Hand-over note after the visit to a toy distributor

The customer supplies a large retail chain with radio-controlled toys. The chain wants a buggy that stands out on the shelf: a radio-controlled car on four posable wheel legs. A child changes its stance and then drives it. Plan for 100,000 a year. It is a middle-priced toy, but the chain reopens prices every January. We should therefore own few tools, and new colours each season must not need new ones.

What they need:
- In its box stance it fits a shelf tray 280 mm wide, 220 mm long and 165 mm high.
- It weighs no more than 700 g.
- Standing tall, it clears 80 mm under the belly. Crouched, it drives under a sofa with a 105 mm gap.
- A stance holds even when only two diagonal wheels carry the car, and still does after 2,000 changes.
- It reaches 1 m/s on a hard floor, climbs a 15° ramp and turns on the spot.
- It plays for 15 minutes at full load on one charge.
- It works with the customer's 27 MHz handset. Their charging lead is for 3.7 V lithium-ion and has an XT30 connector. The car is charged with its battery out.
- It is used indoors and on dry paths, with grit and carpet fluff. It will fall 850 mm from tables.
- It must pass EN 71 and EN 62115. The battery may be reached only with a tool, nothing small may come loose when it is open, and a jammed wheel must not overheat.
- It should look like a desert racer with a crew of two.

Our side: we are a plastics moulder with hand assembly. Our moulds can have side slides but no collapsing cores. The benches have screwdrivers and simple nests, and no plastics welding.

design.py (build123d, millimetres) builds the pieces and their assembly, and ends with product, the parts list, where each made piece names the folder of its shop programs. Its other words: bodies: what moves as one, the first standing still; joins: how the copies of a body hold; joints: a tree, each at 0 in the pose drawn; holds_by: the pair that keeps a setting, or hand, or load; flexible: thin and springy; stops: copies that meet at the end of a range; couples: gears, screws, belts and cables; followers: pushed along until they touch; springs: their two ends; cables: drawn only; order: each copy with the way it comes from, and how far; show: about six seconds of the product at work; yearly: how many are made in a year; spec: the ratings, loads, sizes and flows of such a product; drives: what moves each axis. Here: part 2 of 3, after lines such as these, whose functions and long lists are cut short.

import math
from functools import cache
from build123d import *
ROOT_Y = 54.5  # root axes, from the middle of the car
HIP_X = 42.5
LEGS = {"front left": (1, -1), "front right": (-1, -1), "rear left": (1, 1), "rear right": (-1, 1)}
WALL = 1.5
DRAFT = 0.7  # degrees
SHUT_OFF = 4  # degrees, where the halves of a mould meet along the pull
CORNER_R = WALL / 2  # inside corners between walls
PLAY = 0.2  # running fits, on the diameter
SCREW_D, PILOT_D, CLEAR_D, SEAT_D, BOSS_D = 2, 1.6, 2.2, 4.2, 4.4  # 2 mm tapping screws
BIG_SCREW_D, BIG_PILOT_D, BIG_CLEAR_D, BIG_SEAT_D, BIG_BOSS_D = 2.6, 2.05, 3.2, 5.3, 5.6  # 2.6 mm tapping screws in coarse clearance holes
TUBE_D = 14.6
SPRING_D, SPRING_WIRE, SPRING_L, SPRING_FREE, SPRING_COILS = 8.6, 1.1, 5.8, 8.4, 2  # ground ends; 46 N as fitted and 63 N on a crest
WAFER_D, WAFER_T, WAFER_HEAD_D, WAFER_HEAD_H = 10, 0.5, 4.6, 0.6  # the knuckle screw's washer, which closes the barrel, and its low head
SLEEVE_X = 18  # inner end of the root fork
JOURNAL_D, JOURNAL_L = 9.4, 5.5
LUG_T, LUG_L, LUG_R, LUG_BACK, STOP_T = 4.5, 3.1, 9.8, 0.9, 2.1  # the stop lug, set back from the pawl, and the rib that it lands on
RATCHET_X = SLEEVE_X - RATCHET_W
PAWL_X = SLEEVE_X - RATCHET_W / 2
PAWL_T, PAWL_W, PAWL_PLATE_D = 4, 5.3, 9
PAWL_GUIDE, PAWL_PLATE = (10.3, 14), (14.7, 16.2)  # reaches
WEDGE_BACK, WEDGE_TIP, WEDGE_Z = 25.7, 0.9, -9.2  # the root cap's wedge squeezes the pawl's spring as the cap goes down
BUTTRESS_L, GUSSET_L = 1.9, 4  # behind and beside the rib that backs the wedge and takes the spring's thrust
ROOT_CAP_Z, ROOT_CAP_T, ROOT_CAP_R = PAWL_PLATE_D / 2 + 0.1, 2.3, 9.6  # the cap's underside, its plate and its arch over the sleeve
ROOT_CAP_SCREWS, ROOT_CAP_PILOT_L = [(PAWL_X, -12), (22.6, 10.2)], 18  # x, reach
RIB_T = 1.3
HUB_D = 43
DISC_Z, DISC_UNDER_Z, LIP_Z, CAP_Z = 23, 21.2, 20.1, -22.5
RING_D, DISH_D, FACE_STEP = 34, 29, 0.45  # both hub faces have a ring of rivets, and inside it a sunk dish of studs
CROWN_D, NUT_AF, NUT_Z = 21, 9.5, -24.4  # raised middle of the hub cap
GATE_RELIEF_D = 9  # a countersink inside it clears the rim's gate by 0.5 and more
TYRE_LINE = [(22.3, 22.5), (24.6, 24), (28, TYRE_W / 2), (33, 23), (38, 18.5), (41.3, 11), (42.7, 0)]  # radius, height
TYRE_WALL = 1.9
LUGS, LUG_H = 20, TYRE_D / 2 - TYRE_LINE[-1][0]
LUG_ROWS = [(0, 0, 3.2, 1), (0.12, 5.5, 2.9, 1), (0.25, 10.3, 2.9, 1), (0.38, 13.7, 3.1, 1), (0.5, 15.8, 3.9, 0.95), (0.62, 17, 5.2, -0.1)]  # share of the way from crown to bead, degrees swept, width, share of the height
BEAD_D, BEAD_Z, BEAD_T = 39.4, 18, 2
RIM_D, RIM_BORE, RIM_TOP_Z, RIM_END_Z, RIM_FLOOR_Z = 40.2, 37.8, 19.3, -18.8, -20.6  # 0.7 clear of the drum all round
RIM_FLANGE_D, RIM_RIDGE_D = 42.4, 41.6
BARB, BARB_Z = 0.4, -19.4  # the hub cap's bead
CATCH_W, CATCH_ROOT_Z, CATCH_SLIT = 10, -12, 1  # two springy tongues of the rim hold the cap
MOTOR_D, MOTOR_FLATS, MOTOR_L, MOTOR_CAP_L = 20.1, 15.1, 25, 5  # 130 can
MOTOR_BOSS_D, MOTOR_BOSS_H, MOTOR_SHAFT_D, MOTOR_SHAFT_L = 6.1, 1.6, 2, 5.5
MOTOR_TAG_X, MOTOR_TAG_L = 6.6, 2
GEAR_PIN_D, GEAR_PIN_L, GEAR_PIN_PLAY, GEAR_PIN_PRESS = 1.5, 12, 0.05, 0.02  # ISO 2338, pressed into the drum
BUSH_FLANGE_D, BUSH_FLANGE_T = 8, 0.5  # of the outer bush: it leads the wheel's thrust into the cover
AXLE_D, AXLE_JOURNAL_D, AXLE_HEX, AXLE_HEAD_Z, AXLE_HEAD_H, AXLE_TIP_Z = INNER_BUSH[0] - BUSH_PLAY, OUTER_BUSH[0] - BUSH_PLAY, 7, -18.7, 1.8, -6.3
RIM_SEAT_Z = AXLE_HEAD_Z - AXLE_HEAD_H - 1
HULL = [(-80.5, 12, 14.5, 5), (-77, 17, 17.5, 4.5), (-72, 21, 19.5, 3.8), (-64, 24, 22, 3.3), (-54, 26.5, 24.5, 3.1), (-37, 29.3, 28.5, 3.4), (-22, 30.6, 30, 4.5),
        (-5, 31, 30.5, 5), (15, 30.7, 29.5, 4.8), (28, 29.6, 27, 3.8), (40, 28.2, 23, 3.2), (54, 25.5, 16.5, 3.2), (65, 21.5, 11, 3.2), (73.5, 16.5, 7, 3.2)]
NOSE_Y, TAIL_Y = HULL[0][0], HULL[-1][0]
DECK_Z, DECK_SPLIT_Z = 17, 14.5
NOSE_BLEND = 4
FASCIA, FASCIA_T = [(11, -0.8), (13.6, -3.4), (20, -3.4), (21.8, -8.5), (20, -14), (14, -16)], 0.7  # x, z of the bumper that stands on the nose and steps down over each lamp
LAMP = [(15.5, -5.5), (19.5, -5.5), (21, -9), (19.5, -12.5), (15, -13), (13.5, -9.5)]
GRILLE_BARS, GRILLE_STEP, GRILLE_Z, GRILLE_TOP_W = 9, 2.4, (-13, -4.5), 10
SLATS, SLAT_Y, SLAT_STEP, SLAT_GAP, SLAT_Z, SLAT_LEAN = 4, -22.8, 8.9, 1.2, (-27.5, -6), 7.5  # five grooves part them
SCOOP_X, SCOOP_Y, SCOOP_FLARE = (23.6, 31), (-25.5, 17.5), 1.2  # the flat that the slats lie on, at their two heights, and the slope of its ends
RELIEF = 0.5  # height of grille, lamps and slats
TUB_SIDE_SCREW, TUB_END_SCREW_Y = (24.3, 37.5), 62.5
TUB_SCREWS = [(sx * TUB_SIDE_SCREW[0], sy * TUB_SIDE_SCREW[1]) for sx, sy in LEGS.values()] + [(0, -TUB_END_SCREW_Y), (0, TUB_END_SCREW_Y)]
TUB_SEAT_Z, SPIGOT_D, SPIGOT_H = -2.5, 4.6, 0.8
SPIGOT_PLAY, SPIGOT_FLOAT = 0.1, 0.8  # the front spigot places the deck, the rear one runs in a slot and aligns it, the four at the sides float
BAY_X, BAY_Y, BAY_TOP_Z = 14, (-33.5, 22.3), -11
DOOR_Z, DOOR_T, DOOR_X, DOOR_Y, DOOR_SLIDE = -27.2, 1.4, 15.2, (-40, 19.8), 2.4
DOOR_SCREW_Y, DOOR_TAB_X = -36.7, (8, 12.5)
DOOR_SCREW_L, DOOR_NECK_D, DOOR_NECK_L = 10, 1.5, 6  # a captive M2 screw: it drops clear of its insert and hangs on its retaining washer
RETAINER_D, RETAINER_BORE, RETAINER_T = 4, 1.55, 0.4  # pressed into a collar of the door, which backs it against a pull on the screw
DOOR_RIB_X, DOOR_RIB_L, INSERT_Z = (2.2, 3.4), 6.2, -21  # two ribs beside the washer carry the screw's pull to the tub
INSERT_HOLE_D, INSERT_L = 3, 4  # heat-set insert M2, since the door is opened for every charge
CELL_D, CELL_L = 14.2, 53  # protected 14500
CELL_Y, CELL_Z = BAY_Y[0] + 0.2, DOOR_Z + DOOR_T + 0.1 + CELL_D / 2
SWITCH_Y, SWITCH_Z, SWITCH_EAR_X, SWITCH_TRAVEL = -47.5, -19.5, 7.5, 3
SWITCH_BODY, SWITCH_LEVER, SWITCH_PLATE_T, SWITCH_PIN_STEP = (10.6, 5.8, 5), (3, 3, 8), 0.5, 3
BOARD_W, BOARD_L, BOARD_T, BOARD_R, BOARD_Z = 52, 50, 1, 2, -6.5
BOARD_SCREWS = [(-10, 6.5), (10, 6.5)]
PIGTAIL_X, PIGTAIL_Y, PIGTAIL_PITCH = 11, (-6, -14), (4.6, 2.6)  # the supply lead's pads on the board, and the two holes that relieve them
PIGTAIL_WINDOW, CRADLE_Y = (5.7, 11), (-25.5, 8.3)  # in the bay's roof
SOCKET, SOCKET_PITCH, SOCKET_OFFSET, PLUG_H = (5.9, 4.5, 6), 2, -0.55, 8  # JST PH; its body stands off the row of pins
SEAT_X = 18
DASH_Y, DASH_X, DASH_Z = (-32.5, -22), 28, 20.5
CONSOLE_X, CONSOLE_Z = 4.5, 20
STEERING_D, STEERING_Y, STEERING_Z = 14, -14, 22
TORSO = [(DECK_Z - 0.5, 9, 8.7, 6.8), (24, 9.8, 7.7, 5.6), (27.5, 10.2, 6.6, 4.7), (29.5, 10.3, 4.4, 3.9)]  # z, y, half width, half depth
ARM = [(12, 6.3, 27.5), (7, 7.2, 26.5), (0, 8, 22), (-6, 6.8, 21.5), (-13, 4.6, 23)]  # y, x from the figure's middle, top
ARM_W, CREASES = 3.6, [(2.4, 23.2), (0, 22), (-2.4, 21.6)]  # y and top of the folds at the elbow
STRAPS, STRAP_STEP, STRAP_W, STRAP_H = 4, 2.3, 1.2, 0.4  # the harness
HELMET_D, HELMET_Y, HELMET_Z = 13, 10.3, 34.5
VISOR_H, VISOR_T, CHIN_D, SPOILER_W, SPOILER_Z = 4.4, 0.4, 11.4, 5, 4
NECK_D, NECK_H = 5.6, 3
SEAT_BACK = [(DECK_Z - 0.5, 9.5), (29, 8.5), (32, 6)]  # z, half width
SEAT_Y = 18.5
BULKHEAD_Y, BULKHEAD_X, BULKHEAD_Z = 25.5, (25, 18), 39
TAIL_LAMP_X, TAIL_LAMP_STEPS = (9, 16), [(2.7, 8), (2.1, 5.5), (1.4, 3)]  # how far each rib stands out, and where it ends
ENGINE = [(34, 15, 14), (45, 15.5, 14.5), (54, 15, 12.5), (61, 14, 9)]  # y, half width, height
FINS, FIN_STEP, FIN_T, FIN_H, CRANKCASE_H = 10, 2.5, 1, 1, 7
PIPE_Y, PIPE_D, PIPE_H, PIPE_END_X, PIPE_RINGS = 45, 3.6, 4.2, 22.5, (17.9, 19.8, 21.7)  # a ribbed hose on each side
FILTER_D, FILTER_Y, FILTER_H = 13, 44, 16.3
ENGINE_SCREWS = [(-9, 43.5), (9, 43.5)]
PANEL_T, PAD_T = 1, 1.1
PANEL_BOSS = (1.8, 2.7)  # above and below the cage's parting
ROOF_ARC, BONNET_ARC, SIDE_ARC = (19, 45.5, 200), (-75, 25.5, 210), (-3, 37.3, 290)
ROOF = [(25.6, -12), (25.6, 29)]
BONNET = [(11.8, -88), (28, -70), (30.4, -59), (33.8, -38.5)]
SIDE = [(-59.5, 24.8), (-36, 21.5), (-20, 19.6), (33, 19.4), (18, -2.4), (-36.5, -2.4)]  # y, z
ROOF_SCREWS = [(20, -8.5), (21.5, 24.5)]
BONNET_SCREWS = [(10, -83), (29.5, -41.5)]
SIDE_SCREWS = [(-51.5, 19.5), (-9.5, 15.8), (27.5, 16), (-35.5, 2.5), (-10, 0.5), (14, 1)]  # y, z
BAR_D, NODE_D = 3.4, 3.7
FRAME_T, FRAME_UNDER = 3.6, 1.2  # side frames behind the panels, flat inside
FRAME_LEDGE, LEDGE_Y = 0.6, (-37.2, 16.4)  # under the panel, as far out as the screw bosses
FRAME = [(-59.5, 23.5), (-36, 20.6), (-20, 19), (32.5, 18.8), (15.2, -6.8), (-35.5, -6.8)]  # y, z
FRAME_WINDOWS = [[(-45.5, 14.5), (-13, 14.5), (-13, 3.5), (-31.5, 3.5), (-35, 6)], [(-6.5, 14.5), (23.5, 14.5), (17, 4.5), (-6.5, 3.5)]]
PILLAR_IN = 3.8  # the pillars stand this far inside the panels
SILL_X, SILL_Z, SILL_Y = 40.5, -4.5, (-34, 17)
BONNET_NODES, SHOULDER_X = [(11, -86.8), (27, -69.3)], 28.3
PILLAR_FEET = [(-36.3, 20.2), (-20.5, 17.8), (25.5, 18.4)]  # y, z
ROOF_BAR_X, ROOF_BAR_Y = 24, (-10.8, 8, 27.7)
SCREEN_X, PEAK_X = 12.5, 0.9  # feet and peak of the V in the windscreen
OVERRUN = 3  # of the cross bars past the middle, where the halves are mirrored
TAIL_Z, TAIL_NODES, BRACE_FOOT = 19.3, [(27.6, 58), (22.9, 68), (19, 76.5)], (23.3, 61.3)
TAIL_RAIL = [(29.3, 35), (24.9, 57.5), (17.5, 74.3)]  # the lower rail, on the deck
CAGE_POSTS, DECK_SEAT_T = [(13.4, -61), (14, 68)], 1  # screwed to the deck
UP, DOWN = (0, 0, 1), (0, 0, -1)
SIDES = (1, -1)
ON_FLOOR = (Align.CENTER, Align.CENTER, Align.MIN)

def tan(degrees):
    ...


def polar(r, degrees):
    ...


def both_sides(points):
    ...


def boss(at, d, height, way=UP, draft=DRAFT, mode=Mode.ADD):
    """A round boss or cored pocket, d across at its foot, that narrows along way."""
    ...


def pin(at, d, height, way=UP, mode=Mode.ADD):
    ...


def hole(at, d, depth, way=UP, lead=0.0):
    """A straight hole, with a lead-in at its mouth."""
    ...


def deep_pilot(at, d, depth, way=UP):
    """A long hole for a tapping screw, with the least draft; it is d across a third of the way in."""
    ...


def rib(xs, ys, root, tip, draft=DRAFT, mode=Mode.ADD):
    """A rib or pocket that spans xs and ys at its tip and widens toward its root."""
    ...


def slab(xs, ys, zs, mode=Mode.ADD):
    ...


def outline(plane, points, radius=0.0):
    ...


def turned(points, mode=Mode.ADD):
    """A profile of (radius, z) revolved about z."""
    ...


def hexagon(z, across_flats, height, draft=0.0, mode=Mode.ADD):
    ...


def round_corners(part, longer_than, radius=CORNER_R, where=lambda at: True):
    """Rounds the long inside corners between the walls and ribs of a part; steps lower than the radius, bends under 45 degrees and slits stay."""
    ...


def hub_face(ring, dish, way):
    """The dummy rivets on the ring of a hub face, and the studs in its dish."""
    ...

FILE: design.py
def make_rim():
    r, bore, flange, ridge, seat = RIM_D / 2, RIM_BORE / 2, RIM_FLANGE_D / 2, RIM_RIDGE_D / 2, BEAD_Z - BEAD_T - 0.1
    hub, neck, wall = AXLE_HEX / 2 + 1.9, RIM_D / 2 - BARB - 0.1, RIM_BORE / 2 - (RIM_TOP_Z - RIM_END_Z) * tan(0.55)
    with BuildPart() as rim:
        turned([(bore + 0.3, RIM_TOP_Z), (flange, RIM_TOP_Z), (flange, BEAD_Z), (r, BEAD_Z),
                (r, seat), (ridge, seat), (ridge, seat - 0.8), (r, seat - 3), (r, 3 - seat), (ridge, 0.8 - seat), (ridge, -seat), (r, -seat),
                (r, -BEAD_Z), (neck, -BEAD_Z), (neck, RIM_FLOOR_Z + 0.3), (neck - 0.2, RIM_FLOOR_Z),
                (hub, RIM_FLOOR_Z), (hub - 0.5, RIM_SEAT_Z), (0, RIM_SEAT_Z), (0, RIM_END_Z), (wall, RIM_END_Z), (bore, RIM_TOP_Z - 0.3)])
        fillet(rim.edges().filter_by(GeomType.CIRCLE).filter_by_position(Axis.Z, RIM_END_Z - 0.1, RIM_END_Z + 0.1), CORNER_R)
        with BuildPart():  # the catches' barbs: about 25 N on and 45 N off
            turned([(neck - 0.3, BARB_Z + r - neck + 0.3), (r, BARB_Z), (r, BARB_Z - 0.2), (neck - 0.1, RIM_FLOOR_Z), (neck - 0.3, RIM_FLOOR_Z)])
            slab((-HUB_D, HUB_D), (-CATCH_W / 2 - 0.1, CATCH_W / 2 + 0.1), (RIM_FLOOR_Z - 1, 0), Mode.INTERSECT)
        with BuildPart(mode=Mode.SUBTRACT):
            turned([(wall - CATCH_SLIT, RIM_FLOOR_Z), (flange, RIM_FLOOR_Z), (flange, CATCH_ROOT_Z), (wall - CATCH_SLIT, CATCH_ROOT_Z)])
            slab((-HUB_D, HUB_D), (-CATCH_W / 2 - CATCH_SLIT, CATCH_W / 2 + CATCH_SLIT), (RIM_FLOOR_Z - 1, 0), Mode.INTERSECT)
            with BuildPart(mode=Mode.SUBTRACT):
                turned([(wall, RIM_FLOOR_Z - 1), (HUB_D, RIM_FLOOR_Z - 1), (HUB_D, 0), (wall, 0)])
                slab((-HUB_D, HUB_D), (-CATCH_W / 2, CATCH_W / 2), (RIM_FLOOR_Z - 2, 1), Mode.INTERSECT)
        hexagon(AXLE_HEAD_Z, AXLE_HEX + 0.1, -AXLE_HEAD_H, mode=Mode.SUBTRACT)
        hole((0, 0, RIM_SEAT_Z), CLEAR_D, 2)
    return rim.part


def make_hub_cap():
    r, crown, skirt = HUB_D / 2, CROWN_D / 2, RIM_D / 2 + 0.05
    floor, plateau, ring, dish = RIM_FLOOR_Z - 0.05, CAP_Z - 0.2, CAP_Z + FACE_STEP, CAP_Z + 2 * FACE_STEP
    with BuildPart() as cap:
        turned([(0, plateau), (crown - 0.3, plateau), (crown, dish), (DISH_D / 2 - 0.1, dish), (DISH_D / 2, ring), (RING_D / 2 - 0.1, ring), (RING_D / 2, CAP_Z), (r - 0.4, CAP_Z), (r - 0.08, CAP_Z + 0.4), (r, -BEAD_Z - 0.05),
                (skirt, -BEAD_Z - 0.05), (skirt - BARB, BARB_Z + BARB + 0.25), (skirt - BARB, BARB_Z + BARB), (skirt, BARB_Z), (skirt, floor), (crown - 1.2, floor), (crown - 1.5, RIM_SEAT_Z - 0.15), (0, RIM_SEAT_Z - 0.15)])
        hexagon(plateau, NUT_AF, NUT_Z - plateau, 5)
        boss((0, 0, RIM_SEAT_Z), NUT_AF - 2.6, RIM_SEAT_Z - NUT_Z - 1.1, DOWN, 5, Mode.SUBTRACT)
        boss((0, 0, RIM_SEAT_Z), GATE_RELIEF_D, WALL, DOWN, 45, Mode.SUBTRACT)
        hub_face(ring, dish, DOWN)
    return cap.part


@cache
def tyre_line():
    """The carcass from one bead over the crown to the other, in the plane of (radius, z)."""
    return Edge.make_spline([Vector(r, z) for r, z in TYRE_LINE + [(r, -z) for r, z in TYRE_LINE[-2::-1]]])


def tyre_point(share, out=0.0):
    """A point of the carcass at a share of the way from the crown to the upper bead, moved outward by out."""
    at = (1 - share) / 2
    point, along = tyre_line() @ at, tyre_line() % at
    return point.X - along.Y * out, point.Y + along.X * out


def tread_lug():
    sections = []
    for share, swept, width, height in LUG_ROWS:
        corners = []
        for out, half in ((-0.9, width / 2 + 0.5), (LUG_H * height, width / 2 - 0.3), (LUG_H * height, 0.3 - width / 2), (-0.9, -width / 2 - 0.5)):
            r, z = tyre_point(share, out)
            corners.append(Vector(r, half, z if share else 0).rotate(Axis.Z, swept))
        sections.append(Face(Wire.make_polygon(corners)))
    with BuildPart() as lug:
        loft(sections)
    return lug.part


def make_tyre():
    """A hollow balloon with staggered chevron lugs; turned over, it serves the other side of the car."""
    bead, (step, _) = BEAD_D / 2, TYRE_LINE[0]
    inner = [tyre_point(k / 10 * 0.84, -TYRE_WALL) for k in range(-10, 11)]
    with BuildPart() as tyre:
        with BuildSketch(Plane.XZ):
            with BuildLine():
                add(tyre_line())
                Spline(*inner)
                for side, end in ((1, inner[-1]), (-1, inner[0])):
                    Polyline((step, side * TYRE_LINE[0][1]), (step, side * BEAD_Z), (bead, side * BEAD_Z), (bead, side * (BEAD_Z - BEAD_T)), (step + 0.3, side * (BEAD_Z - BEAD_T)), end)
            make_face()
        revolve(axis=Axis.Z)
        lug = tread_lug()
        other = lug.mirror(Plane.XY).rotate(Axis.Z, 180 / LUGS)
        with PolarLocations(0, LUGS):
            add([lug, other])
    return tyre.part


# ---- Chassis


def hull_row(y):
    """Half width, depth and fullness at y, on curves through the rows of HULL."""
    k = min(max(sum(row[0] <= y for row in HULL) - 1, 0), len(HULL) - 2)
    slope = lambda i, column: (HULL[min(i + 1, len(HULL) - 1)][column] - HULL[max(i - 1, 0)][column]) / (HULL[min(i + 1, len(HULL) - 1)][0] - HULL[max(i - 1, 0)][0])
    step = HULL[k + 1][0] - HULL[k][0]
    t = (y - HULL[k][0]) / step
    return [(1 + 2 * t) * (1 - t) ** 2 * HULL[k][c] + t * (1 - t) ** 2 * step * slope(k, c) + t * t * (3 - 2 * t) * HULL[k + 1][c] + t * t * (t - 1) * step * slope(k + 1, c) for c in (1, 2, 3)]


def hull_rows(inset, count=28):
    """Rows of y, half width, depth and fullness of the surface that lies inset inside the hull."""
    rows = []
    for k in range(count):
        share = k / (count - 1)
        y = NOSE_Y + inset + (TAIL_Y - NOSE_Y - 2 * inset) * (0.6 * share + 0.4 * (1 - math.cos(math.pi * share)) / 2)
        (half, depth, full), before, after = hull_row(y), hull_row(y - 0.5), hull_row(y + 0.5)
        rows.append((y, half - inset * math.hypot(1, after[0] - before[0]), depth - inset * math.hypot(1, after[1] - before[1]), full))
    return rows


def hull_section(y, half, depth, full):
    """A U that is open at z = 0 and leans in from there."""
    lean, points = depth * tan(1.5), []
    for k in range(17):
        turn = math.pi * k / 16
        across, down = math.cos(turn), math.sin(turn)
        size = (abs(across) ** full + abs(down) ** full) ** (-1 / full)
        points.append(Vector((half - lean * down * size) * across * size, y, -depth * down * size if 0 < k < 16 else 0))
    ways = [Vector(-lean, 0, way * depth).normalized() * (points[1] - points[0]).length for way in (-1, 1)]
    return Face(Wire([Edge.make_spline(points, ways, parameters=list(range(17)), scale=False), Edge.make_line(points[-1], points[0])]))


@cache
def hull(inset=0.0):
    """The tub's skin as a solid, or a surface inside or outside it."""
    with BuildPart() as solid:
        loft([hull_section(*row) for row in hull_rows(inset)])
        for y, way in ((NOSE_Y + inset, 1), (TAIL_Y - inset, -1)):
            split(bisect_by=Plane((0, y + way * 0.02, 0), z_dir=(0, way, tan(1))))
    return solid.part


def hull_plan(inset, z):
    """The outline of the chassis at its seam, or a line inside or outside it."""
    rows = hull_rows(inset)
    with BuildSketch(Plane.XY.offset(z)) as plan:
        with BuildLine():
            for side in SIDES:
                Spline(*[(side * half, y) for y, half, *_ in rows])
            for y, half, *_ in (rows[0], rows[-1]):
                Line((-half, y), (half, y))
        make_face()
        fillet(plan.vertices().group_by(Axis.Y)[0], NOSE_BLEND - inset)
    return plan.sketch


def flank_prism(side, ys, sunk, flare):
    """It runs up the flank at the slats' lean; its floor lies sunk under their flat, and its ends open out by flare."""
    (low, high), reach = SLAT_Z, 10
    rise = Vector(side * (SCOOP_X[1] - SCOOP_X[0]), SLAT_LEAN, high - low)
    x = SCOOP_X[0] - sunk * math.hypot(rise.X, rise.Z) / rise.Z
    section = [(side * x, ys[0]), (side * x, ys[1]), (side * (x + reach), ys[1] + reach * flare), (side * (x + reach), ys[0] - reach * flare)]
    with BuildPart() as prism:
        extrude(outline(Plane(Vector(0, 0, low) - rise * 0.3), section), 1.6 * rise.length, dir=rise)
    return prism.part


def scoops(inset=0.0):
    """The hollows in the flanks that the slats lie in."""
    return [flank_prism(side, (SCOOP_Y[0] - inset / 2, SCOOP_Y[1] + inset / 2), inset, SCOOP_FLARE) for side in SIDES]


def slat_grooves():
    middles = [SLAT_Y + k * SLAT_STEP for k in range(SLATS + 1)]
    return [flank_prism(side, (y - SLAT_GAP / 2, y + SLAT_GAP / 2), RELIEF, 0.05) for y in middles for side in SIDES]


def nose_relief():
    """The bumper, and on it the grille and the lamps, as prisms through the skin."""
    (low, high), front, back = GRILLE_Z, Plane.XZ.offset(-NOSE_Y + 3), (0, 1, 0)
    with BuildPart() as bumper:
        extrude(outline(front, FASCIA + [(-x, z) for x, z in reversed(FASCIA)]), 18, dir=back)
        add(hull(-FASCIA_T), mode=Mode.INTERSECT)
    with BuildPart() as trim:
        for k in range(GRILLE_BARS):
            x = (k - (GRILLE_BARS - 1) / 2) * GRILLE_STEP
            edges = (x - GRILLE_STEP / 2 + 0.5, x + GRILLE_STEP / 2 - 0.5)
            tops = [(e, min(high, high - (abs(e) - GRILLE_TOP_W / 2) * 1.3)) for e in edges]
            extrude(outline(front, [(edges[1], low), (edges[0], low), *tops]), 4, dir=back)
        for side in SIDES:
            extrude(outline(front, [(side * x, z) for x, z in LAMP]), 17, dir=back)
        add(hull(-FASCIA_T - RELIEF), mode=Mode.INTERSECT)
    return [bumper.part, trim.part]


def root_spans(sx, sy):
    """Turn distances from the middle of the car, and reaches from a root axis, into x and y."""
    return (lambda a, b: (sx * a, sx * b)), (lambda a, b: (sy * (ROOT_Y - a), sy * (ROOT_Y - b)))


def root_bores(sx, sy):
    hole((sx * SLEEVE_X, sy * ROOT_Y, 0), TUBE_D + PLAY, 15, (sx, 0, 0))
    hole((sx * (RATCHET_X - JOURNAL_L - 1), sy * ROOT_Y, 0), JOURNAL_D + PLAY, JOURNAL_L + 1, (sx, 0, 0))


def root_seat(sx, sy, floor):
    """What stands on the tub's floor at one root: saddle, stop, the trough of pawl and spring, and the cap's bosses."""
    across, along = root_spans(sx, sy)
    outer, inner = (SLEEVE_X + 0.2, SLEEVE_X + 0.2 + RIB_T), (RATCHET_X - 0.2 - STOP_T, RATCHET_X - 0.2)
    middle = (PAWL_X - RIB_T / 2, PAWL_X + RIB_T / 2)
    rib(across(*outer), along(-LUG_R - 0.9, PAWL_GUIDE[1]), floor, 0)
    rib(across(*inner), along(-LUG_R - 0.9, PAWL_GUIDE[1]), floor, -LUG_T / 2)
    for reach in (-LUG_R - 0.7, PAWL_GUIDE[0] + 0.2):  # ties that brace the stop rib
        rib(across(inner[0] + 0.5, outer[1] - 0.5), along(reach, reach + RIB_T), floor, -LUG_T / 2 - 0.5)
    rib(across(*middle), along(*PAWL_GUIDE), floor, -PAWL_T / 2 - 0.05)
    rib(across(middle[0] + 0.05, middle[1] - 0.05), along(PAWL_GUIDE[1] - 1, WEDGE_BACK + 0.5), floor, -ROOT_CAP_Z)
    for xs, reaches, top in root_uprights():
        rib(across(*xs), along(*reaches), floor, top)
    for x, reach in ROOT_CAP_SCREWS:
        boss((sx * x, sy * (ROOT_Y - reach), floor), 2 * SCREW_D + 0.1 - 2 * floor * tan(0.55), -floor, UP, 0.55)
    x, reach = ROOT_CAP_SCREWS[1]
    rib(across(outer[1] - 0.5, x), along(reach - 1, reach + 1), floor, -0.5)
    rib(across(x - 0.5, x + 1.5), along(reach, ROOT_Y - TUB_SIDE_SCREW[1]), floor, -0.7)
    for x, reach in ROOT_CAP_SCREWS:
        deep_pilot((sx * x, sy * (ROOT_Y - reach), 0), PILOT_D - 0.05, ROOT_CAP_PILOT_L, DOWN)


def root_uprights():
    """Spans and tops of the ribs that rise above the seam: the pawl's two cheeks, and the wedge's backing with its gussets and its buttress."""
    cheek, gusset, back = PAWL_W / 2 + 0.1, SPRING_D / 2 + 0.35, WEDGE_BACK
    beside = lambda inner, reaches, top: [((PAWL_X + side * inner, PAWL_X + side * (inner + RIB_T)), reaches, top) for side in SIDES]
    return [*beside(cheek, (PAWL_GUIDE[0] + 0.1, PAWL_GUIDE[1] - 0.1), PAWL_T / 2), *beside(gusset, (back - GUSSET_L, back + 1), SPRING_D / 2 - 0.5),
            ((PAWL_X - gusset - RIB_T - 0.1, PAWL_X + gusset + RIB_T + 0.1), (back, back + WALL), SPRING_D / 2),
            ((PAWL_X - RIB_T / 2, PAWL_X + RIB_T / 2), (back + 1, back + WALL + BUTTRESS_L), SPRING_D / 2 - 0.5)]


def tub_fittings():
    """All that stands on the tub's floor: the roots' seats, screw wells, the cell's bay and the bosses."""
    floor = -max(row[2] for row in HULL) - 1
    with BuildPart() as fittings:
        for sx, sy in LEGS.values():
            root_seat(sx, sy, floor)
        for x, y in TUB_SCREWS:
            boss((x, y, floor), BIG_SEAT_D + 3.1, -floor)
        rib((-BAY_X - WALL - 0.1, BAY_X + WALL + 0.1), (BAY_Y[0] - WALL, BAY_Y[1] + WALL + 0.3), floor, BAY_TOP_Z + WALL)
        rib((-DOOR_X - WALL, DOOR_X + WALL), (DOOR_Y[0] - DOOR_SLIDE - WALL, BAY_Y[1] + WALL), floor, DOOR_Z + DOOR_T + WALL)
        rib((-DOOR_RIB_X[1] - WALL, DOOR_RIB_X[1] + WALL), (DOOR_SCREW_Y - DOOR_RIB_L / 2 - DOOR_SLIDE - WALL, BAY_Y[0]), floor, INSERT_Z + WALL)
        boss((0, DOOR_SCREW_Y, INSERT_Z), 2 * INSERT_HOLE_D + 0.4, INSERT_L + 2.5)
        for side in SIDES:
            rib((side * (SWITCH_EAR_X - BOSS_D / 2 + 0.2), side * (RATCHET_X - 0.2)), (SWITCH_Y - BOSS_D / 2 + 0.2, SWITCH_Y + BOSS_D / 2 - 0.2), floor, SWITCH_Z)
        for x, y in BOARD_SCREWS:
            boss((x, y, BAY_TOP_Z + 1), BOSS_D + 0.1, BOARD_Z - BAY_TOP_Z - 1)
        for sx, sy in LEGS.values():  # pads under the board's sockets
            boss((sx * 6, sy * 17, BAY_TOP_Z + 1), 2.4, BOARD_Z - BAY_TOP_Z - 1)
        with BuildPart(mode=Mode.INTERSECT):
            add(hull(WALL / 2))
            extrude(hull_plan(2 * WALL, 0), DECK_Z, dir=UP)
    return fittings.part


def pigtail_window():
    """Its spans in x and y; the supply lead's socket passes through it."""
    (width, length), end = PIGTAIL_WINDOW, PIGTAIL_Y[1] + 3.5
    return (PIGTAIL_X - width / 2, PIGTAIL_X + width / 2), (end - length, end)


def ledge_way(mode):
    """The end of the bay, open upward so that the mould can form the ledge that the door's tabs rest on. Its front face leans, as a shut-off."""
    root, tip = BAY_TOP_Z + WALL + 0.1, DOOR_Z + DOOR_T - 0.1
    front, lean = DOOR_Y[1], (root - tip) * tan(SHUT_OFF)
    with BuildPart() as way:
        rib((-BAY_X - 0.25, BAY_X + 0.25), (front - lean, BAY_Y[1] + 0.25), root, tip)
        extrude(outline(Plane.YZ, [(front, tip), (front - lean, root), (0, root), (0, tip)]), HIP_X, both=True, mode=Mode.SUBTRACT)
    add(way.part, mode=mode)


def make_tub():
    floor = -max(row[2] for row in HULL) - 1
    with BuildPart() as tub:
        add(hull())
        for relief in nose_relief():
            add(relief)
        with BuildPart(mode=Mode.SUBTRACT):
            add(hull(WALL))
            add(scoops(WALL + RELIEF / 2), mode=Mode.SUBTRACT)
        add(tub_fittings())
        round_corners(tub.part, 12)
        add(scoops(), mode=Mode.SUBTRACT)
        add(slat_grooves(), mode=Mode.SUBTRACT)
        for sx, sy in LEGS.values():
            root_bores(sx, sy)
        for x, y in TUB_SCREWS:
            boss((x, y, floor), BIG_SEAT_D + 0.6, TUB_SEAT_Z - floor, mode=Mode.SUBTRACT)
            hole((x, y, 0), BIG_CLEAR_D, 4, DOWN)
        with BuildSketch() as seats:
            with Locations(*TUB_SCREWS[:len(LEGS)]):
                Circle((SPIGOT_D + SPIGOT_FLOAT) / 2)
            with Locations((0, -TUB_END_SCREW_Y)):
                Circle((SPIGOT_D + SPIGOT_PLAY) / 2)
            with Locations((0, TUB_END_SCREW_Y)):
                SlotOverall(SPIGOT_D + SPIGOT_FLOAT, SPIGOT_D + SPIGOT_PLAY, rotation=90)
        extrude(seats.sketch, SPIGOT_H, dir=DOWN, mode=Mode.SUBTRACT)
        rib((-DOOR_X - 0.15, DOOR_X + 0.15), (DOOR_Y[0] - DOOR_SLIDE, DOOR_Y[1] + 0.15), floor, DOOR_Z + DOOR_T, mode=Mode.SUBTRACT)
        with BuildPart(mode=Mode.SUBTRACT) as bay:
            rib((-BAY_X, BAY_X), (BAY_Y[0], DOOR_Y[1] + 0.1), DOOR_Z + DOOR_T, BAY_TOP_Z)
            mouth, end = bay.faces().sort_by(Axis.Z)[0], bay.faces().sort_by(Axis.Y)[-1]
            fillet(bay.edges() - mouth.edges() - end.edges(), CORNER_R)
        for y in CRADLE_Y:
            for side in SIDES:
                rib((side * (CELL_D / 2 + 0.35), side * (CELL_D / 2 + 0.35 + RIB_T)), (y - 2, y + 2), BAY_TOP_Z + 0.2, CELL_Z - 2)
        ledge_way(Mode.SUBTRACT)
        rib((-RIB_T / 2, RIB_T / 2), (CELL_Y + CELL_L + 0.5, BAY_Y[1] + 0.8), DOOR_Z + DOOR_T - 0.3, CELL_Z + 2)  # the cell's end stop
        slab(*pigtail_window(), (BAY_TOP_Z - CORNER_R, BAY_TOP_Z + WALL), Mode.SUBTRACT)
        rib((-DOOR_RIB_X[1] - 0.15, DOOR_RIB_X[1] + 0.15), (DOOR_SCREW_Y - DOOR_RIB_L / 2 - DOOR_SLIDE, BAY_Y[0] + 1), DOOR_Z + DOOR_T, INSERT_Z, mode=Mode.SUBTRACT)
        hole((0, DOOR_SCREW_Y, INSERT_Z), INSERT_HOLE_D, INSERT_L + 1.4, UP, 0.2)
        slot = (SWITCH_LEVER[0] + SWITCH_TRAVEL + 1) / 2, SWITCH_LEVER[1] / 2 + 0.5
        slab((-slot[0], slot[0]), (SWITCH_Y - slot[1], SWITCH_Y + slot[1]), (floor, SWITCH_Z), Mode.SUBTRACT)
        for side in SIDES:
            hole((side * SWITCH_EAR_X, SWITCH_Y, SWITCH_Z), PILOT_D, 5, DOWN, 0.2)
        for x, y in BOARD_SCREWS:
            hole((x, y, BOARD_Z), PILOT_D, BOARD_Z - BAY_TOP_Z, DOWN, 0.3)
    return tub.part


def make_battery_door():
    top = DOOR_Z + DOOR_T
    with BuildPart() as door:
        with BuildSketch(Plane((0, sum(DOOR_Y) / 2, top))):
            RectangleRounded(2 * DOOR_X, DOOR_Y[1] - DOOR_Y[0], 1.5)
        extrude(amount=DOOR_T, dir=DOWN, taper=2)
        for side in SIDES:
            slab((side * DOOR_TAB_X[0], side * DOOR_TAB_X[1]), (DOOR_Y[1] - 3, DOOR_Y[1] + DOOR_SLIDE - 0.4), (top, top + 1.2))
            rib([side * x for x in DOOR_RIB_X], (DOOR_SCREW_Y - DOOR_RIB_L / 2, DOOR_SCREW_Y + DOOR_RIB_L / 2), top, INSERT_Z)
        boss((0, DOOR_SCREW_Y, top), DOOR_RIB_L - 0.1, 2 * RETAINER_T)
        hole((0, DOOR_SCREW_Y, top + 2 * RETAINER_T), RETAINER_D - 0.08, 2 * RETAINER_T, DOWN, 0.2)
        hole((0, DOOR_SCREW_Y, top), CLEAR_D, DOOR_T, DOWN)
        with Locations((0, DOOR_Y[1] - 10, DOOR_Z)):
            with GridLocations(0, 2.4, 1, 4):  # thumb grip
                Box(12, 1.2, 0.7, mode=Mode.SUBTRACT)
    return door.part


# ---- Deck and cockpit


def arm(x, side):
    """One arm of a figure, lying on the cockpit's floor."""
    sections, half = [], ARM_W / 2
    for y, out, top in ARM:
        middle, foot = x + side * out, half + (top - DECK_Z) * tan(1.5)
        with BuildSketch(Plane.XZ.offset(-y)) as section:
            with BuildLine():
                ThreePointArc((middle - half, top - half + 0.2), (middle, top), (middle + half, top - half + 0.2))
                Polyline((middle + half, top - half + 0.2), (middle + foot, DECK_Z - 0.5), (middle - foot, DECK_Z - 0.5), (middle - half, top - half + 0.2))
            make_face()
        sections.append(section.sketch)
    loft(sections)
    for y, top in CREASES:
        elbow = x + side * max(out for _, out, _ in ARM)
        rib((elbow - half + 0.5, elbow + half - 0.5), (y - 0.2, y + 0.2), top + 1, top - 0.6, 20, Mode.SUBTRACT)


def torso(x, inset, mode):
    sections = []
    for k, (z, y, half, deep) in enumerate(TORSO):
        with BuildSketch(Plane((x, y, z - inset * (k in (0, len(TORSO) - 1))))) as section:
            Ellipse(half - inset, deep - inset)
        sections.append(section.sketch)
    loft(sections, ruled=True, mode=mode)


def harness(x):
    with BuildPart() as straps:
        for k in range(STRAPS):
            middle = x + (k - (STRAPS - 1) / 2) * STRAP_STEP
            rib((middle - STRAP_W / 2, middle + STRAP_W / 2), (0, TORSO[0][1]), DECK_Z - 0.3, TORSO[-1][0] - 0.6, 0.55)
        torso(x, -STRAP_H, Mode.INTERSECT)
    return straps.part


def upright(x, y, rows, thickness):
    """A plate that stands across the cockpit; rows of z and half width."""
    sections = []
    for z, half in rows:
        with BuildSketch(Plane((x, y, z))) as section:
            deep = thickness + 2 * (rows[-1][0] - z) * tan(1)
            RectangleRounded(2 * half, deep, 0.4 * thickness)
        sections.append(section.sketch)
    loft(sections, ruled=True)


def cockpit():
    """Dash, console, seats and the bodies of the crew."""
    base = DECK_Z - 0.5
    with BuildPart() as inside:
        rib((-DASH_X, DASH_X), DASH_Y, base, DASH_Z, 8)
        fillet(inside.faces().sort_by(Axis.Z)[-1].edges(), 0.8)
        rib((-CONSOLE_X, CONSOLE_X), (DASH_Y[1] - 1, BULKHEAD_Y), base, CONSOLE_Z, 8)
        upright(0, BULKHEAD_Y, [(base, BULKHEAD_X[0]), (BULKHEAD_Z, BULKHEAD_X[1])], 1.2)
        with Locations((SEAT_X, DASH_Y[1] - 3.6, DASH_Z - 5)):  # instrument pod
            add(Solid.make_sphere(7.5, angle1=8))
        for side in SIDES:
            x = side * SEAT_X
            upright(x, SEAT_Y, SEAT_BACK, 2.4)
            torso(x, 0, Mode.ADD)
            add(harness(x))
            pin((x, HELMET_Y, TORSO[-1][0]), NECK_D, NECK_H)
            for hand in SIDES:
                arm(x, hand)
    return inside.part


def steering_wheel():
    """An upright disc that stands on the cockpit's floor."""
    base = DECK_Z - 0.5
    with BuildPart() as wheel:
        with BuildSketch(Plane.XZ.offset(-STEERING_Y)):
            with BuildLine():
                top = CenterArc((SEAT_X, STEERING_Z), STEERING_D / 2, 3, 174)
                Polyline(top @ 1, (SEAT_X - STEERING_D / 2 - 0.3, base), (SEAT_X + STEERING_D / 2 + 0.3, base), top @ 0)
            make_face()
        extrude(amount=2, both=True)
        rib((SEAT_X - STEERING_D, SEAT_X + STEERING_D), (STEERING_Y - 0.9, STEERING_Y + 0.9), base - 1, STEERING_Z + STEERING_D, 1, Mode.INTERSECT)
    return wheel.part


def tail_rail():
    """The lower rail of the tail, which runs round the deck's edge."""
    with BuildPart() as rail:
        add(bars(mirrored_chain([(*point, DECK_SPLIT_Z) for point in TAIL_RAIL])))
    return rail.part

def deck_fittings():
    """All that hangs from the deck's ceiling: the inner saddles, the ribs that back the root caps, and the screw bosses."""
    root = DECK_Z - WALL + 0.2
    inner = (RATCHET_X - JOURNAL_L + 0.3, RATCHET_X - JOURNAL_L + 0.3 + RIB_T)
    middle = (PAWL_X - RIB_T / 2, PAWL_X + RIB_T / 2)
    with BuildPart() as fittings:
        with BuildSketch(Plane.XY.offset(root)) as feet:
            with Locations(*TUB_SCREWS[len(LEGS):]):
                Circle(BIG_BOSS_D / 2)
            with GridLocations(2 * TUB_SIDE_SCREW[0] + BIG_BOSS_D, 2 * TUB_SIDE_SCREW[1], 2, 2):  # the side bosses run into the wall
                SlotCenterToCenter(BIG_BOSS_D, BIG_BOSS_D)
        extrude(feet.sketch, root, dir=DOWN, taper=DRAFT)
        for x, y in TUB_SCREWS:
            pin((x, y, 0), SPIGOT_D, SPIGOT_H, DOWN)
        for sx, sy in LEGS.values():
            across, along = root_spans(sx, sy)
            tie = ROOT_Y - TUB_END_SCREW_Y
            rib(across(*inner), along(tie - RIB_T / 2, 7), root, 0)
            rib(across(BIG_BOSS_D / 2 - 0.8, inner[0] + 0.5), along(tie - RIB_T / 2 + 0.1, tie + RIB_T / 2), root, 0.5)  # leads the stop's thrust to the screw
            rib(across(*middle), along(PAWL_GUIDE[0], PAWL_PLATE[1]), root, ROOT_CAP_Z + ROOT_CAP_T)
        extrude(hull_plan(WALL / 2, -2), DECK_Z + 2, dir=UP, mode=Mode.INTERSECT)
    return fittings.part


def make_deck():
    ceiling = DECK_Z - WALL
    with BuildPart() as deck:
        loft([hull_plan(0, 0), hull_plan(-DECK_SPLIT_Z * tan(1), DECK_SPLIT_Z), hull_plan(0, DECK_Z)], ruled=True)
        with BuildPart(mode=Mode.SUBTRACT) as room:
            loft([hull_plan(WALL - 0.05, 0), hull_plan(WALL + 0.15, ceiling)], ruled=True)
            fillet(room.faces().sort_by(Axis.Z)[-1].edges(), CORNER_R)
        add(deck_fittings())
        round_corners(deck.part, 12)
        add(tail_rail())
        for side in SIDES:
            for k, (out, end) in enumerate(TAIL_LAMP_STEPS):
                rib((side * (TAIL_LAMP_X[0] + 0.3 * k), side * (TAIL_LAMP_X[1] - 0.3 * k)), (TAIL_Y - 0.5, TAIL_Y + out), DECK_SPLIT_Z, end)
        add(cockpit())
        round_corners(deck.part, 12, where=lambda at: abs(at.Y - BULKHEAD_Y) < WALL and abs(at.Z - DECK_Z) < 0.1)  # the bulkhead's foot
        add(steering_wheel())
        rib((-DASH_X + WALL, DASH_X - WALL), (DASH_Y[0] + WALL, DASH_Y[1] - WALL), ceiling - 0.1, DASH_Z - WALL, 8, Mode.SUBTRACT)
        rib((-CONSOLE_X + WALL, CONSOLE_X - WALL), (DASH_Y[1] - 3, BULKHEAD_Y - WALL), ceiling - 0.1, CONSOLE_Z - WALL, 8, Mode.SUBTRACT)
        for side in SIDES:
            torso(side * SEAT_X, WALL, Mode.SUBTRACT)
            boss((side * SEAT_X, HELMET_Y, TORSO[-1][0] - 2), NECK_D - 2.4, NECK_H + 0.8, mode=Mode.SUBTRACT)
        for sx, sy in LEGS.values():
            root_bores(sx, sy)
        for x, y in TUB_SCREWS:
            deep_pilot((x, y, -SPIGOT_H), BIG_PILOT_D, ceiling + 0.5)
        for x, y in both_sides(CAGE_POSTS) + ENGINE_SCREWS:
            hole((x, y, DECK_Z), CLEAR_D, WALL, DOWN)
            hole((x, y, ceiling), SEAT_D, WALL - DECK_SEAT_T)
    return deck.part


def make_helmet():
    r, chin = HELMET_D / 2, TORSO[-1][0] - HELMET_Z
    with BuildPart() as visor:
        Sphere(r + VISOR_T, rotation=(0, 0, 90))
        with BuildSketch(Plane.YZ), Locations((1 - r, 0)):
            SlotOverall(HELMET_D, VISOR_H)
        extrude(amount=HELMET_D, both=True, mode=Mode.INTERSECT)
    with BuildPart() as helmet:
        with BuildSketch(Plane.YZ):
            with BuildLine():
                dome = CenterArc((0, 0), r, 0, 90)
                Polyline(dome @ 1, (0, chin), (CHIN_D / 2, chin), (r - 0.1, -VISOR_H / 2), dome @ 0)
            make_face()
        revolve(axis=Axis.Z)
        add(visor.part)
        rib((-SPOILER_W / 2, SPOILER_W / 2), (0, r - 0.7), 0, SPOILER_Z, 3)
        turned([(0, chin), (NECK_D / 2 + 0.35, chin), (NECK_D / 2 + 0.05, chin + 0.3), (NECK_D / 2 + 0.05, chin + NECK_H), (NECK_D / 2 - 0.05, r - 3.6), (1.2, r - 2), (0, r - 2)], Mode.SUBTRACT)
    return helmet.part


def engine_section(y, half, height, grow):
    with BuildSketch(Plane.XZ.offset(-y)) as section:
        Trapezoid(2 * (half + grow), height + grow, 82, align=(Align.CENTER, Align.MIN))
        fillet(section.vertices().group_by(Axis.Y)[-1], 7 + grow)
    return section.sketch


def engine_block(inset):
    with BuildPart() as block:
        loft([engine_section(*row, -inset) for row in ENGINE])
        rib((-HIP_X, HIP_X), (ENGINE[0][0] + inset + 0.6, ENGINE[-1][0] - inset - 0.6), 0, FILTER_H, 2, Mode.INTERSECT)
    return block.part


def engine_fin(y):
    (y0, *before), (y1, *after) = next(pair for pair in zip(ENGINE, ENGINE[1:]) if pair[1][0] > y)
    with BuildPart() as fin:
        extrude(engine_section(y, *(a + (b - a) * (y - y0) / (y1 - y0) for a, b in zip(before, after)), FIN_H), FIN_T, both=True)
        rib((-HIP_X, HIP_X), (y - FIN_T / 2, y + FIN_T / 2), 0, FILTER_H, mode=Mode.INTERSECT)
    return fin.part


def crankcase():
    """The smooth lower part of the engine, where the fins end."""
    with BuildPart() as case:
        loft([engine_section(*row, FIN_H + 0.2) for row in ENGINE])
        rib((-HIP_X, HIP_X), (ENGINE[0][0] + 1, ENGINE[-1][0] - 1), 0, CRANKCASE_H, 2, Mode.INTERSECT)
    return case.part


def hose(xs, grow):
    """A length of the hose that lies across the engine's foot."""
    r, middle = PIPE_D / 2 + grow, PIPE_H - PIPE_D / 2
    with BuildPart() as length:
        with BuildSketch(Plane.YZ):
            with BuildLine():
                top = CenterArc((PIPE_Y, middle), r, 3, 174)
                Polyline(top @ 1, (PIPE_Y - r - 0.1, 0), (PIPE_Y + r + 0.1, 0), top @ 0)
            make_face()
        extrude(amount=HIP_X, both=True)
        rib(xs, (0, TAIL_Y), 0, PIPE_H + grow + 0.1, mode=Mode.INTERSECT)
    return length.part


def make_engine():
    """A finned dummy with an air filter and two hoses; it stands on z = 0."""
    middle, top = (ENGINE[0][0] + ENGINE[-1][0]) / 2, ENGINE[0][2]
    with BuildPart() as engine:
        add(engine_block(0))
        add([engine_fin(middle + (k - (FINS - 1) / 2) * FIN_STEP) for k in range(FINS)])
        add(crankcase())
        add(hose((-PIPE_END_X, PIPE_END_X), 0))
        add([hose((side * x - 0.4, side * x + 0.4), 0.35) for x in PIPE_RINGS for side in SIDES])
        boss((0, FILTER_Y, top - 1), FILTER_D, FILTER_H - top + 1, draft=3)
        boss((0, FILTER_Y, FILTER_H), FILTER_D - 3, 0.4, DOWN, 20, Mode.SUBTRACT)
        boss((0, FILTER_Y, FILTER_H - 0.4), FILTER_D / 3, 0.7, draft=20)
        add(engine_block(WALL), mode=Mode.SUBTRACT)
        boss((0, FILTER_Y, top - 3), FILTER_D - 3.5, FILTER_H - top + 1, draft=3, mode=Mode.SUBTRACT)
        for x, y in ENGINE_SCREWS:
            with BuildPart():
                boss((x, y, top), BOSS_D + 0.1, top, DOWN)
                add(engine_block(WALL / 2), mode=Mode.INTERSECT)
            hole((x, y, 0), PILOT_D, 9, UP, 0.3)
    return engine.part


# ---- Panels and roll cage


def arc_at(arc, y):
    crest_y, crest, radius = arc
    return crest - radius + math.sqrt(radius**2 - (y - crest_y) ** 2)


def arc_band(plane, arc, ys, outer, inner):
    """The strip between two depths under an arc, drawn in a plane whose first axis is the car's y."""
    spots = (ys[0], sum(ys) / 2, ys[1])
    with BuildSketch(plane) as band:
        with BuildLine():
            top, under = (ThreePointArc(*[(y, arc_at(arc, y) - depth) for y in spots]) for depth in (outer, inner))
            Line(top @ 0, under @ 0)
            Line(top @ 1, under @ 1)
        make_face()
    return band.sketch


def screw_pad(at, way):
    """A level seat for a screw in a curved panel."""
    pin(at, BOSS_D, PAD_T, -Vector(way))
    pin(at, SEAT_D - 0.2, 2, way, Mode.SUBTRACT)
    pin(Vector(at) - Vector(way) * PAD_T, BOSS_D + 0.4, 1, -Vector(way), Mode.SUBTRACT)
    hole(at, CLEAR_D, PAD_T, -Vector(way))


def top_panel(half_outline, arc, screws):
    with BuildPart() as panel:
        extrude(arc_band(Plane.YZ, arc, (half_outline[0][1] - 1, half_outline[-1][1] + 1), 0, PANEL_T), HIP_X, both=True)
        extrude(outline(Plane.XY, half_outline + [(-x, y) for x, y in reversed(half_outline)], 1.5), 2 * arc[1], dir=UP, mode=Mode.INTERSECT)
        for x, y in both_sides(screws):
            screw_pad((x, y, arc_at(arc, y)), UP)
    return panel.part


def make_roof_panel():
    return top_panel(ROOF, ROOF_ARC, ROOF_SCREWS)


def make_bonnet_panel():
    return top_panel(BONNET, BONNET_ARC, BONNET_SCREWS)


def side_plan(z):
    return Plane((0, 0, z), x_dir=(0, 1, 0), z_dir=DOWN)


def make_left_side_panel():
    with BuildPart() as panel:
        extrude(arc_band(side_plan(0), SIDE_ARC, (SIDE[0][0] - 1, SIDE[3][0] + 1), 0, PANEL_T), HIP_X, both=True)
        extrude(outline(Plane.YZ, SIDE, 1), HIP_X, dir=(1, 0, 0), mode=Mode.INTERSECT)
        for y, z in SIDE_SCREWS:
            screw_pad((arc_at(SIDE_ARC, y), y, z), (1, 0, 0))
    return panel.part


def make_right_side_panel():
    with BuildPart() as panel:
        add(make_left_side_panel())
        mirror(about=Plane.YZ, mode=Mode.REPLACE)
    return panel.part


def mirrored_chain(points):
    """Bars through the points, across the car at the last one, and back along the other side."""
    chain = points + [(-x, y, z) for x, y, z in reversed(points)]
    return list(zip(chain, chain[1:]))


def bars(pairs):
    """Round bars between pairs of points, with a ball at each end that isn't near the car's middle."""
    nodes = sorted({point for pair in pairs for point in pair if abs(point[0]) > BAR_D})
    with BuildPart() as frame:
        with Locations(*nodes):
            Sphere(NODE_D / 2, rotation=(17, 23, 0))
        for k, (a, b) in enumerate(pairs):
            pin(a, BAR_D - 0.04 * (k % 4), (Vector(b) - Vector(a)).length, Vector(b) - Vector(a))
    return frame.part


def cage_bars():
    """The ends of the round bars of the cage's left half; cross bars run on past the middle."""
    under = lambda arc, x, y: (x, y, arc_at(arc, y) - PANEL_T - NODE_D / 2 - 0.1)
    on_frame = lambda y, z: (arc_at(SIDE_ARC, y) - PILLAR_IN, y, z)
    nose, bonnet, shoulder = (under(BONNET_ARC, *point) for point in (*BONNET_NODES, (SHOULDER_X, CAGE_POSTS[0][1])))
    cowl, door, waist = (on_frame(*point) for point in PILLAR_FEET)
    roof_front, roof_middle, roof_rear = (under(ROOF_ARC, ROOF_BAR_X, y) for y in ROOF_BAR_Y)
    haunch, tail_bar, tail, brace = ((*point, TAIL_Z) for point in (*TAIL_NODES, BRACE_FOOT))
    screen, peak = (SCREEN_X, *cowl[1:]), (PEAK_X, *roof_front[1:])
    sill_front, sill_rear = ((SILL_X, y, SILL_Z) for y in SILL_Y)
    across = [(point, (-OVERRUN, *point[1:])) for point in (nose, shoulder, cowl, roof_front, roof_rear, tail_bar, tail)]
    return across + [(nose, bonnet), (bonnet, shoulder), (shoulder, on_frame(FRAME[0][0] + 5, shoulder[2] - 1.4)), (cowl, roof_front), (door, roof_front), (roof_front, roof_middle), (roof_middle, roof_rear),
                     (waist, roof_rear), (waist, haunch), (haunch, tail_bar), (tail_bar, tail), (tail, (PEAK_X, *tail_bar[1:])), (roof_rear, brace), (screen, peak), (sill_front, sill_rear)]


def side_shell(outer, inner, low, high):
    """What lies between two depths under the left panel; it leans in a little toward the top."""
    crest_y, crest, radius = SIDE_ARC
    lean = (high - low) * tan(1)
    plane = Plane((crest - radius, crest_y, 0), x_dir=(*polar(1, -13), 0), z_dir=(*polar(1, -103), 0))
    with BuildPart() as shell:
        revolve(outline(plane, [(radius - outer, low), (radius - outer - lean, high), (radius - inner - lean, high), (radius - inner, low)]), Axis(plane.origin, UP), 22)
    return shell.part


def side_frame():
    with BuildPart() as frame:
        add(side_shell(FRAME_UNDER, FRAME_UNDER + FRAME_T, FRAME[-1][1] - 1, FRAME[0][1] + 1))
        with BuildPart():
            add(side_shell(FRAME_LEDGE, FRAME_T, FRAME[-1][1] - 1, SIDE[-1][1] - 0.1))
            rib((0, HIP_X), LEDGE_Y, FRAME[-1][1] - 1, 0, mode=Mode.INTERSECT)
        extrude(outline(Plane.YZ, FRAME, 1), HIP_X, dir=(1, 0, 0), mode=Mode.INTERSECT)
        add(frame_windows(), mode=Mode.SUBTRACT)
    return frame.part


def frame_windows():
    windows = []
    for points in FRAME_WINDOWS:
        with BuildPart() as window:
            extrude(outline(Plane.YZ.offset(HIP_X + 5), points, 1), 20, dir=(-1, 0, 0), taper=1)
        windows.append(window.part)
    return windows


def bar_shadow(a, b, height, width=BAR_D + 0.12, lean=0):
    """The prism that stands on a bar's axis, or hangs from it; its flanks lean outward by that angle."""
    a, b = Vector(a), Vector(b)
    aside, end = (b - a).cross(Vector(UP)).normalized(), a + Vector(UP) * height
    near, far = aside * width / 2, aside * (width / 2 + abs(height) * tan(lean))
    with BuildPart() as prism:
        extrude(Face(Wire.make_polygon([a + near, a - near, end - far, end + far])), (b - a).length, dir=b - a)
    return prism.part


def pillars():
    return [next(pair for pair in cage_bars() if pair[0][1:] == foot and pair[1][2] > BULKHEAD_Z) for foot in PILLAR_FEET]


def pillar_webs():
    """They fill the small corners where a bar overhangs another, or a pillar the frame"""
    screen, door, waist = pillars()
    eaves = next(pair for pair in cage_bars() if pair[1] == waist[1])
    haunch = next(pair for pair in cage_bars() if pair[0] == waist[0] and pair != waist)
    cowl, vee = (next(pair for pair in cage_bars() if pair[0][1] == screen[0][1] and pair[1][0] == x) for x in (-OVERRUN, PEAK_X))
    frame_top = side_shell(FRAME_UNDER + 0.6, FRAME_UNDER + FRAME_T + 0.55, FRAME[3][1] - 1, DASH_Z + 5)
    with BuildPart() as foot:
        add(bar_shadow(*screen, -DECK_Z) & frame_top)
        split(bisect_by=Plane.XZ.offset(-screen[0][1] - 5))
    crossings = ((screen, door, SHUT_OFF), (eaves, waist, SHUT_OFF), (waist, haunch, SHUT_OFF), (vee, cowl, 0), (screen, cowl, 0))
    webs = [bar_shadow(*upper, -DECK_Z, lean=lean) & bar_shadow(*lower, DECK_Z, BAR_D + 0.18) for upper, lower, lean in crossings]
    return [*webs, foot.part, *[bar_shadow(*pillar, -DECK_Z, lean=SHUT_OFF) & frame_top for pillar in (door, waist)]]


def make_roll_cage():
    with BuildPart() as cage:
        add(bars(cage_bars()))
        add(side_frame())
        add(pillar_webs())
        for y, inward in zip(SILL_Y, (2, -3.5)):  # the sill's stand-offs
            reach = Vector(arc_at(SIDE_ARC, y) - FRAME_UNDER - FRAME_T / 2 - SILL_X, inward, 0)
            pin((SILL_X, y, SILL_Z), BAR_D - 0.2, reach.length, reach)
        for arc, screws in ((ROOF_ARC, ROOF_SCREWS), (BONNET_ARC, BONNET_SCREWS)):
            for x, y in screws:
                seat = arc_at(arc, y) - PAD_T
                with Locations((x, y, seat)):
                    add(waisted_boss(*PANEL_BOSS), rotation=(180, 0, 45))
                pin((x, y, seat), BOSS_D + 0.4, 1, UP, Mode.SUBTRACT)
                deep_pilot((x, y, seat), PILOT_D, sum(PANEL_BOSS), DOWN)
        for y, z in SIDE_SCREWS:
            seat = (arc_at(SIDE_ARC, y) - PAD_T, y, z)
            pin(seat, BOSS_D - 0.4, 1.5, (-1, 0, 0))
            pin(seat, BOSS_D + 0.3, 1.5, (1, 0, 0), Mode.SUBTRACT)
            deep_pilot(seat, PILOT_D, FRAME_T + 1.3, (-1, 0, 0))
        for (x, y), waist in zip(CAGE_POSTS, (cage_bars()[1][0][2], TAIL_Z)):
            with Locations((x, y, DECK_Z)):
                add(waisted_boss(waist - DECK_Z, max(DECK_Z + 5.4 - waist, 1.2)), rotation=(0, 0, 45))
            deep_pilot((x, y, DECK_Z), PILOT_D, 4.6)
        split(bisect_by=Plane.YZ)
        mirror(about=Plane.YZ)
    return cage.part


def waisted_boss(below, above):
    """A screw boss that is widest where the mould parts."""
    r = BOSS_D / 2 + 0.1
    with BuildPart() as post:
        turned([(0, 0), (r - below * tan(1), 0), (r, below), (r - above * tan(1), below + above), (0, below + above)])
    return post.part


# ---- Bought parts


def cross_recess(top, size):
    for turn in (0, 90):
        with Locations(Location((0, 0, top), (0, 0, turn))):
            Box(size * 1.1, size * 0.25, size * 0.8, mode=Mode.SUBTRACT)


def make_tapping_screw(d, length):
    with BuildPart() as screw:
        turned([(0, -length), (0.1 * d, -length), (d / 2, 0.8 * d - length), (d / 2, 0), (0.95 * d, 0), (0.95 * d, 0.83 * d), (0, 0.83 * d)])
        fillet(screw.faces().sort_by(Axis.Z)[-1].edges(), 0.42 * d)
        cross_recess(0.83 * d, d)
    return screw.part


def make_knuckle_screw():
    d, length, top = BIG_SCREW_D, 8, WAFER_T + WAFER_HEAD_H
    with BuildPart() as screw:
        turned([(0, -length), (0.1 * d, -length), (d / 2, 0.8 * d - length), (d / 2, 0), (WAFER_D / 2, 0), (WAFER_D / 2, WAFER_T), (WAFER_HEAD_D / 2, WAFER_T), (WAFER_HEAD_D / 2, top), (0, top)])
        fillet(screw.faces().sort_by(Axis.Z)[-1].edges(), 0.5)
        cross_recess(top, SCREW_D)
    return screw.part


def make_machine_screw(length, neck=0):
    waist = [(1, -neck), (DOOR_NECK_D / 2, -neck), (DOOR_NECK_D / 2, 0)] if neck else [(1, 0)]
    with BuildPart() as screw:  # ISO 7045 M2
        turned([(0, -length), (0.75, -length), (1, 0.25 - length), *waist, (2, 0), (2, 1.6), (0, 1.6)])
        fillet(screw.faces().sort_by(Axis.Z)[-1].edges(), 0.85)
        cross_recess(1.6, 2)
    return screw.part


def make_retaining_washer():
    with BuildPart() as washer:
        Cylinder(RETAINER_D / 2, RETAINER_T, align=ON_FLOOR)
        hole((0, 0, 0), RETAINER_BORE, RETAINER_T)
    return washer.part


def make_insert():
    with BuildPart() as insert:
        pin((0, 0, 0), INSERT_HOLE_D + 0.1, INSERT_L, DOWN)
        hole((0, 0, 0), 2, INSERT_L, DOWN)
    return insert.part


def make_gear_pin():
    with BuildPart() as dowel:
        Cylinder(GEAR_PIN_D / 2, GEAR_PIN_L, align=ON_FLOOR)
        chamfer(dowel.edges().filter_by(GeomType.CIRCLE), 0.15)
    return dowel.part


def make_bush(bore, outside, length, flanged=False):
    with BuildPart() as bush:
        Cylinder(outside / 2, length, align=ON_FLOOR)
        hole((0, 0, 0), bore, length)
        chamfer(bush.edges().filter_by(GeomType.CIRCLE), 0.1)
        if flanged:
            turned([(outside / 2 - 0.2, 0), (BUSH_FLANGE_D / 2, 0), (BUSH_FLANGE_D / 2, BUSH_FLANGE_T), (outside / 2 - 0.2, BUSH_FLANGE_T)])
    return bush.part


def make_motor():
    """The front face lies on z = 0 and the shaft points down."""
    with BuildPart() as motor:
        for z, less, length in ((0, 0, MOTOR_L - MOTOR_CAP_L), (MOTOR_L - MOTOR_CAP_L, 0.6, MOTOR_CAP_L)):
            with BuildSketch(Plane.XY.offset(z)):
                Circle((MOTOR_D - less) / 2)
                Rectangle(MOTOR_D + 1, MOTOR_FLATS - less, mode=Mode.INTERSECT)
            extrude(amount=length)
        fillet(motor.faces().sort_by(Axis.Z)[0].edges(), 0.9)
        pin((0, 0, 0), MOTOR_BOSS_D, MOTOR_BOSS_H, DOWN)
        pin((0, 0, MOTOR_L), MOTOR_BOSS_D, 1.5)
        hole((0, 0, -MOTOR_BOSS_H), MOTOR_SHAFT_D + 0.04, MOTOR_BOSS_H + 2.6)
        with Locations(*[(side * MOTOR_TAG_X, 0, MOTOR_L) for side in SIDES]):
            Box(0.4, 2, MOTOR_TAG_L, align=ON_FLOOR)
    return motor.part


def make_motor_shaft():
    with BuildPart() as shaft:
        pin((0, 0, 2.5), MOTOR_SHAFT_D, MOTOR_SHAFT_L + 2.5, DOWN)
        chamfer(shaft.edges().group_by(Axis.Z)[0], 0.2)
    return shaft.part


def make_capacitor():
    """A ceramic disc that lies on the motor's end cap with its leads against the tags; same origin as the motor."""
    z, y = MOTOR_L + 0.5, -5.6
    with BuildPart() as capacitor:
        pin((0, y, MOTOR_L + 0.05), 4, 1.2)
        fillet(capacitor.edges().filter_by(GeomType.CIRCLE), 0.4)
        for side in SIDES:
            with BuildLine():
                lead = FilletPolyline((side, y, z), (side * (MOTOR_TAG_X + 0.4), y + 1.5, z), (side * (MOTOR_TAG_X + 0.4), 1, z), radius=1)
            with BuildSketch(Plane(lead @ 0, z_dir=lead % 0)):
                Circle(0.2)
            sweep(path=lead)
    return capacitor.part


def make_cell():
    with BuildPart() as cell:
        Cylinder(CELL_D / 2, CELL_L, align=ON_FLOOR)
        fillet(cell.edges().filter_by(GeomType.CIRCLE), 0.8)
    return cell.part


def make_switch_body():
    """Its mounting plate lies on z = 0 and the lever points down."""
    with BuildPart() as switch:
        with BuildSketch():
            RectangleRounded(2 * SWITCH_EAR_X + 4.5, SWITCH_BODY[1], 1)
            with GridLocations(2 * SWITCH_EAR_X, 0, 2, 1):
                Circle(CLEAR_D / 2, mode=Mode.SUBTRACT)
        extrude(amount=SWITCH_PLATE_T)
        Box(*SWITCH_BODY, align=ON_FLOOR)
        Box(SWITCH_LEVER[0] + SWITCH_TRAVEL, SWITCH_LEVER[1] + 0.2, 2.1, align=ON_FLOOR, mode=Mode.SUBTRACT)
        with Locations((0, 0, SWITCH_BODY[2])), GridLocations(SWITCH_PIN_STEP, 0, 3, 1):
            Box(0.4, 1.6, 2.5, align=ON_FLOOR)
    return switch.part


def make_switch_lever():
    with BuildPart() as lever:
        with Locations((-SWITCH_TRAVEL / 2, 0, -SWITCH_LEVER[2])):
            Box(*SWITCH_LEVER[:2], SWITCH_LEVER[2] + 2.05, align=ON_FLOOR)
    return lever.part


def socket_spans(inset):
    return (inset - SOCKET[0] / 2, SOCKET[0] / 2 - inset), (SOCKET_OFFSET + inset - SOCKET[1] / 2, SOCKET_OFFSET + SOCKET[1] / 2 - inset)


def make_socket():
    with BuildPart() as socket:  # JST B2B-PH-K
        slab(*socket_spans(0), (0, SOCKET[2]))
        slab(*socket_spans(0.5), (1.2, SOCKET[2]), Mode.SUBTRACT)
        slab((-0.6, 0.6), (0, SOCKET[1]), (2, SOCKET[2]), Mode.SUBTRACT)
        with GridLocations(SOCKET_PITCH, 0, 2, 1):
            Cylinder(0.3, 3, align=(Align.CENTER, Align.CENTER, Align.MAX))
    return socket.part


def make_plug():
    with BuildPart() as plug:  # JST PHR-2, with its key
        slab(*socket_spans(0.49), (1.2, PLUG_H))
        slab((-0.5, 0.5), (0, SOCKET_OFFSET + SOCKET[1] / 2), (2.2, PLUG_H))
        slab(*socket_spans(0), (PLUG_H - 1, PLUG_H))
    return plug.part
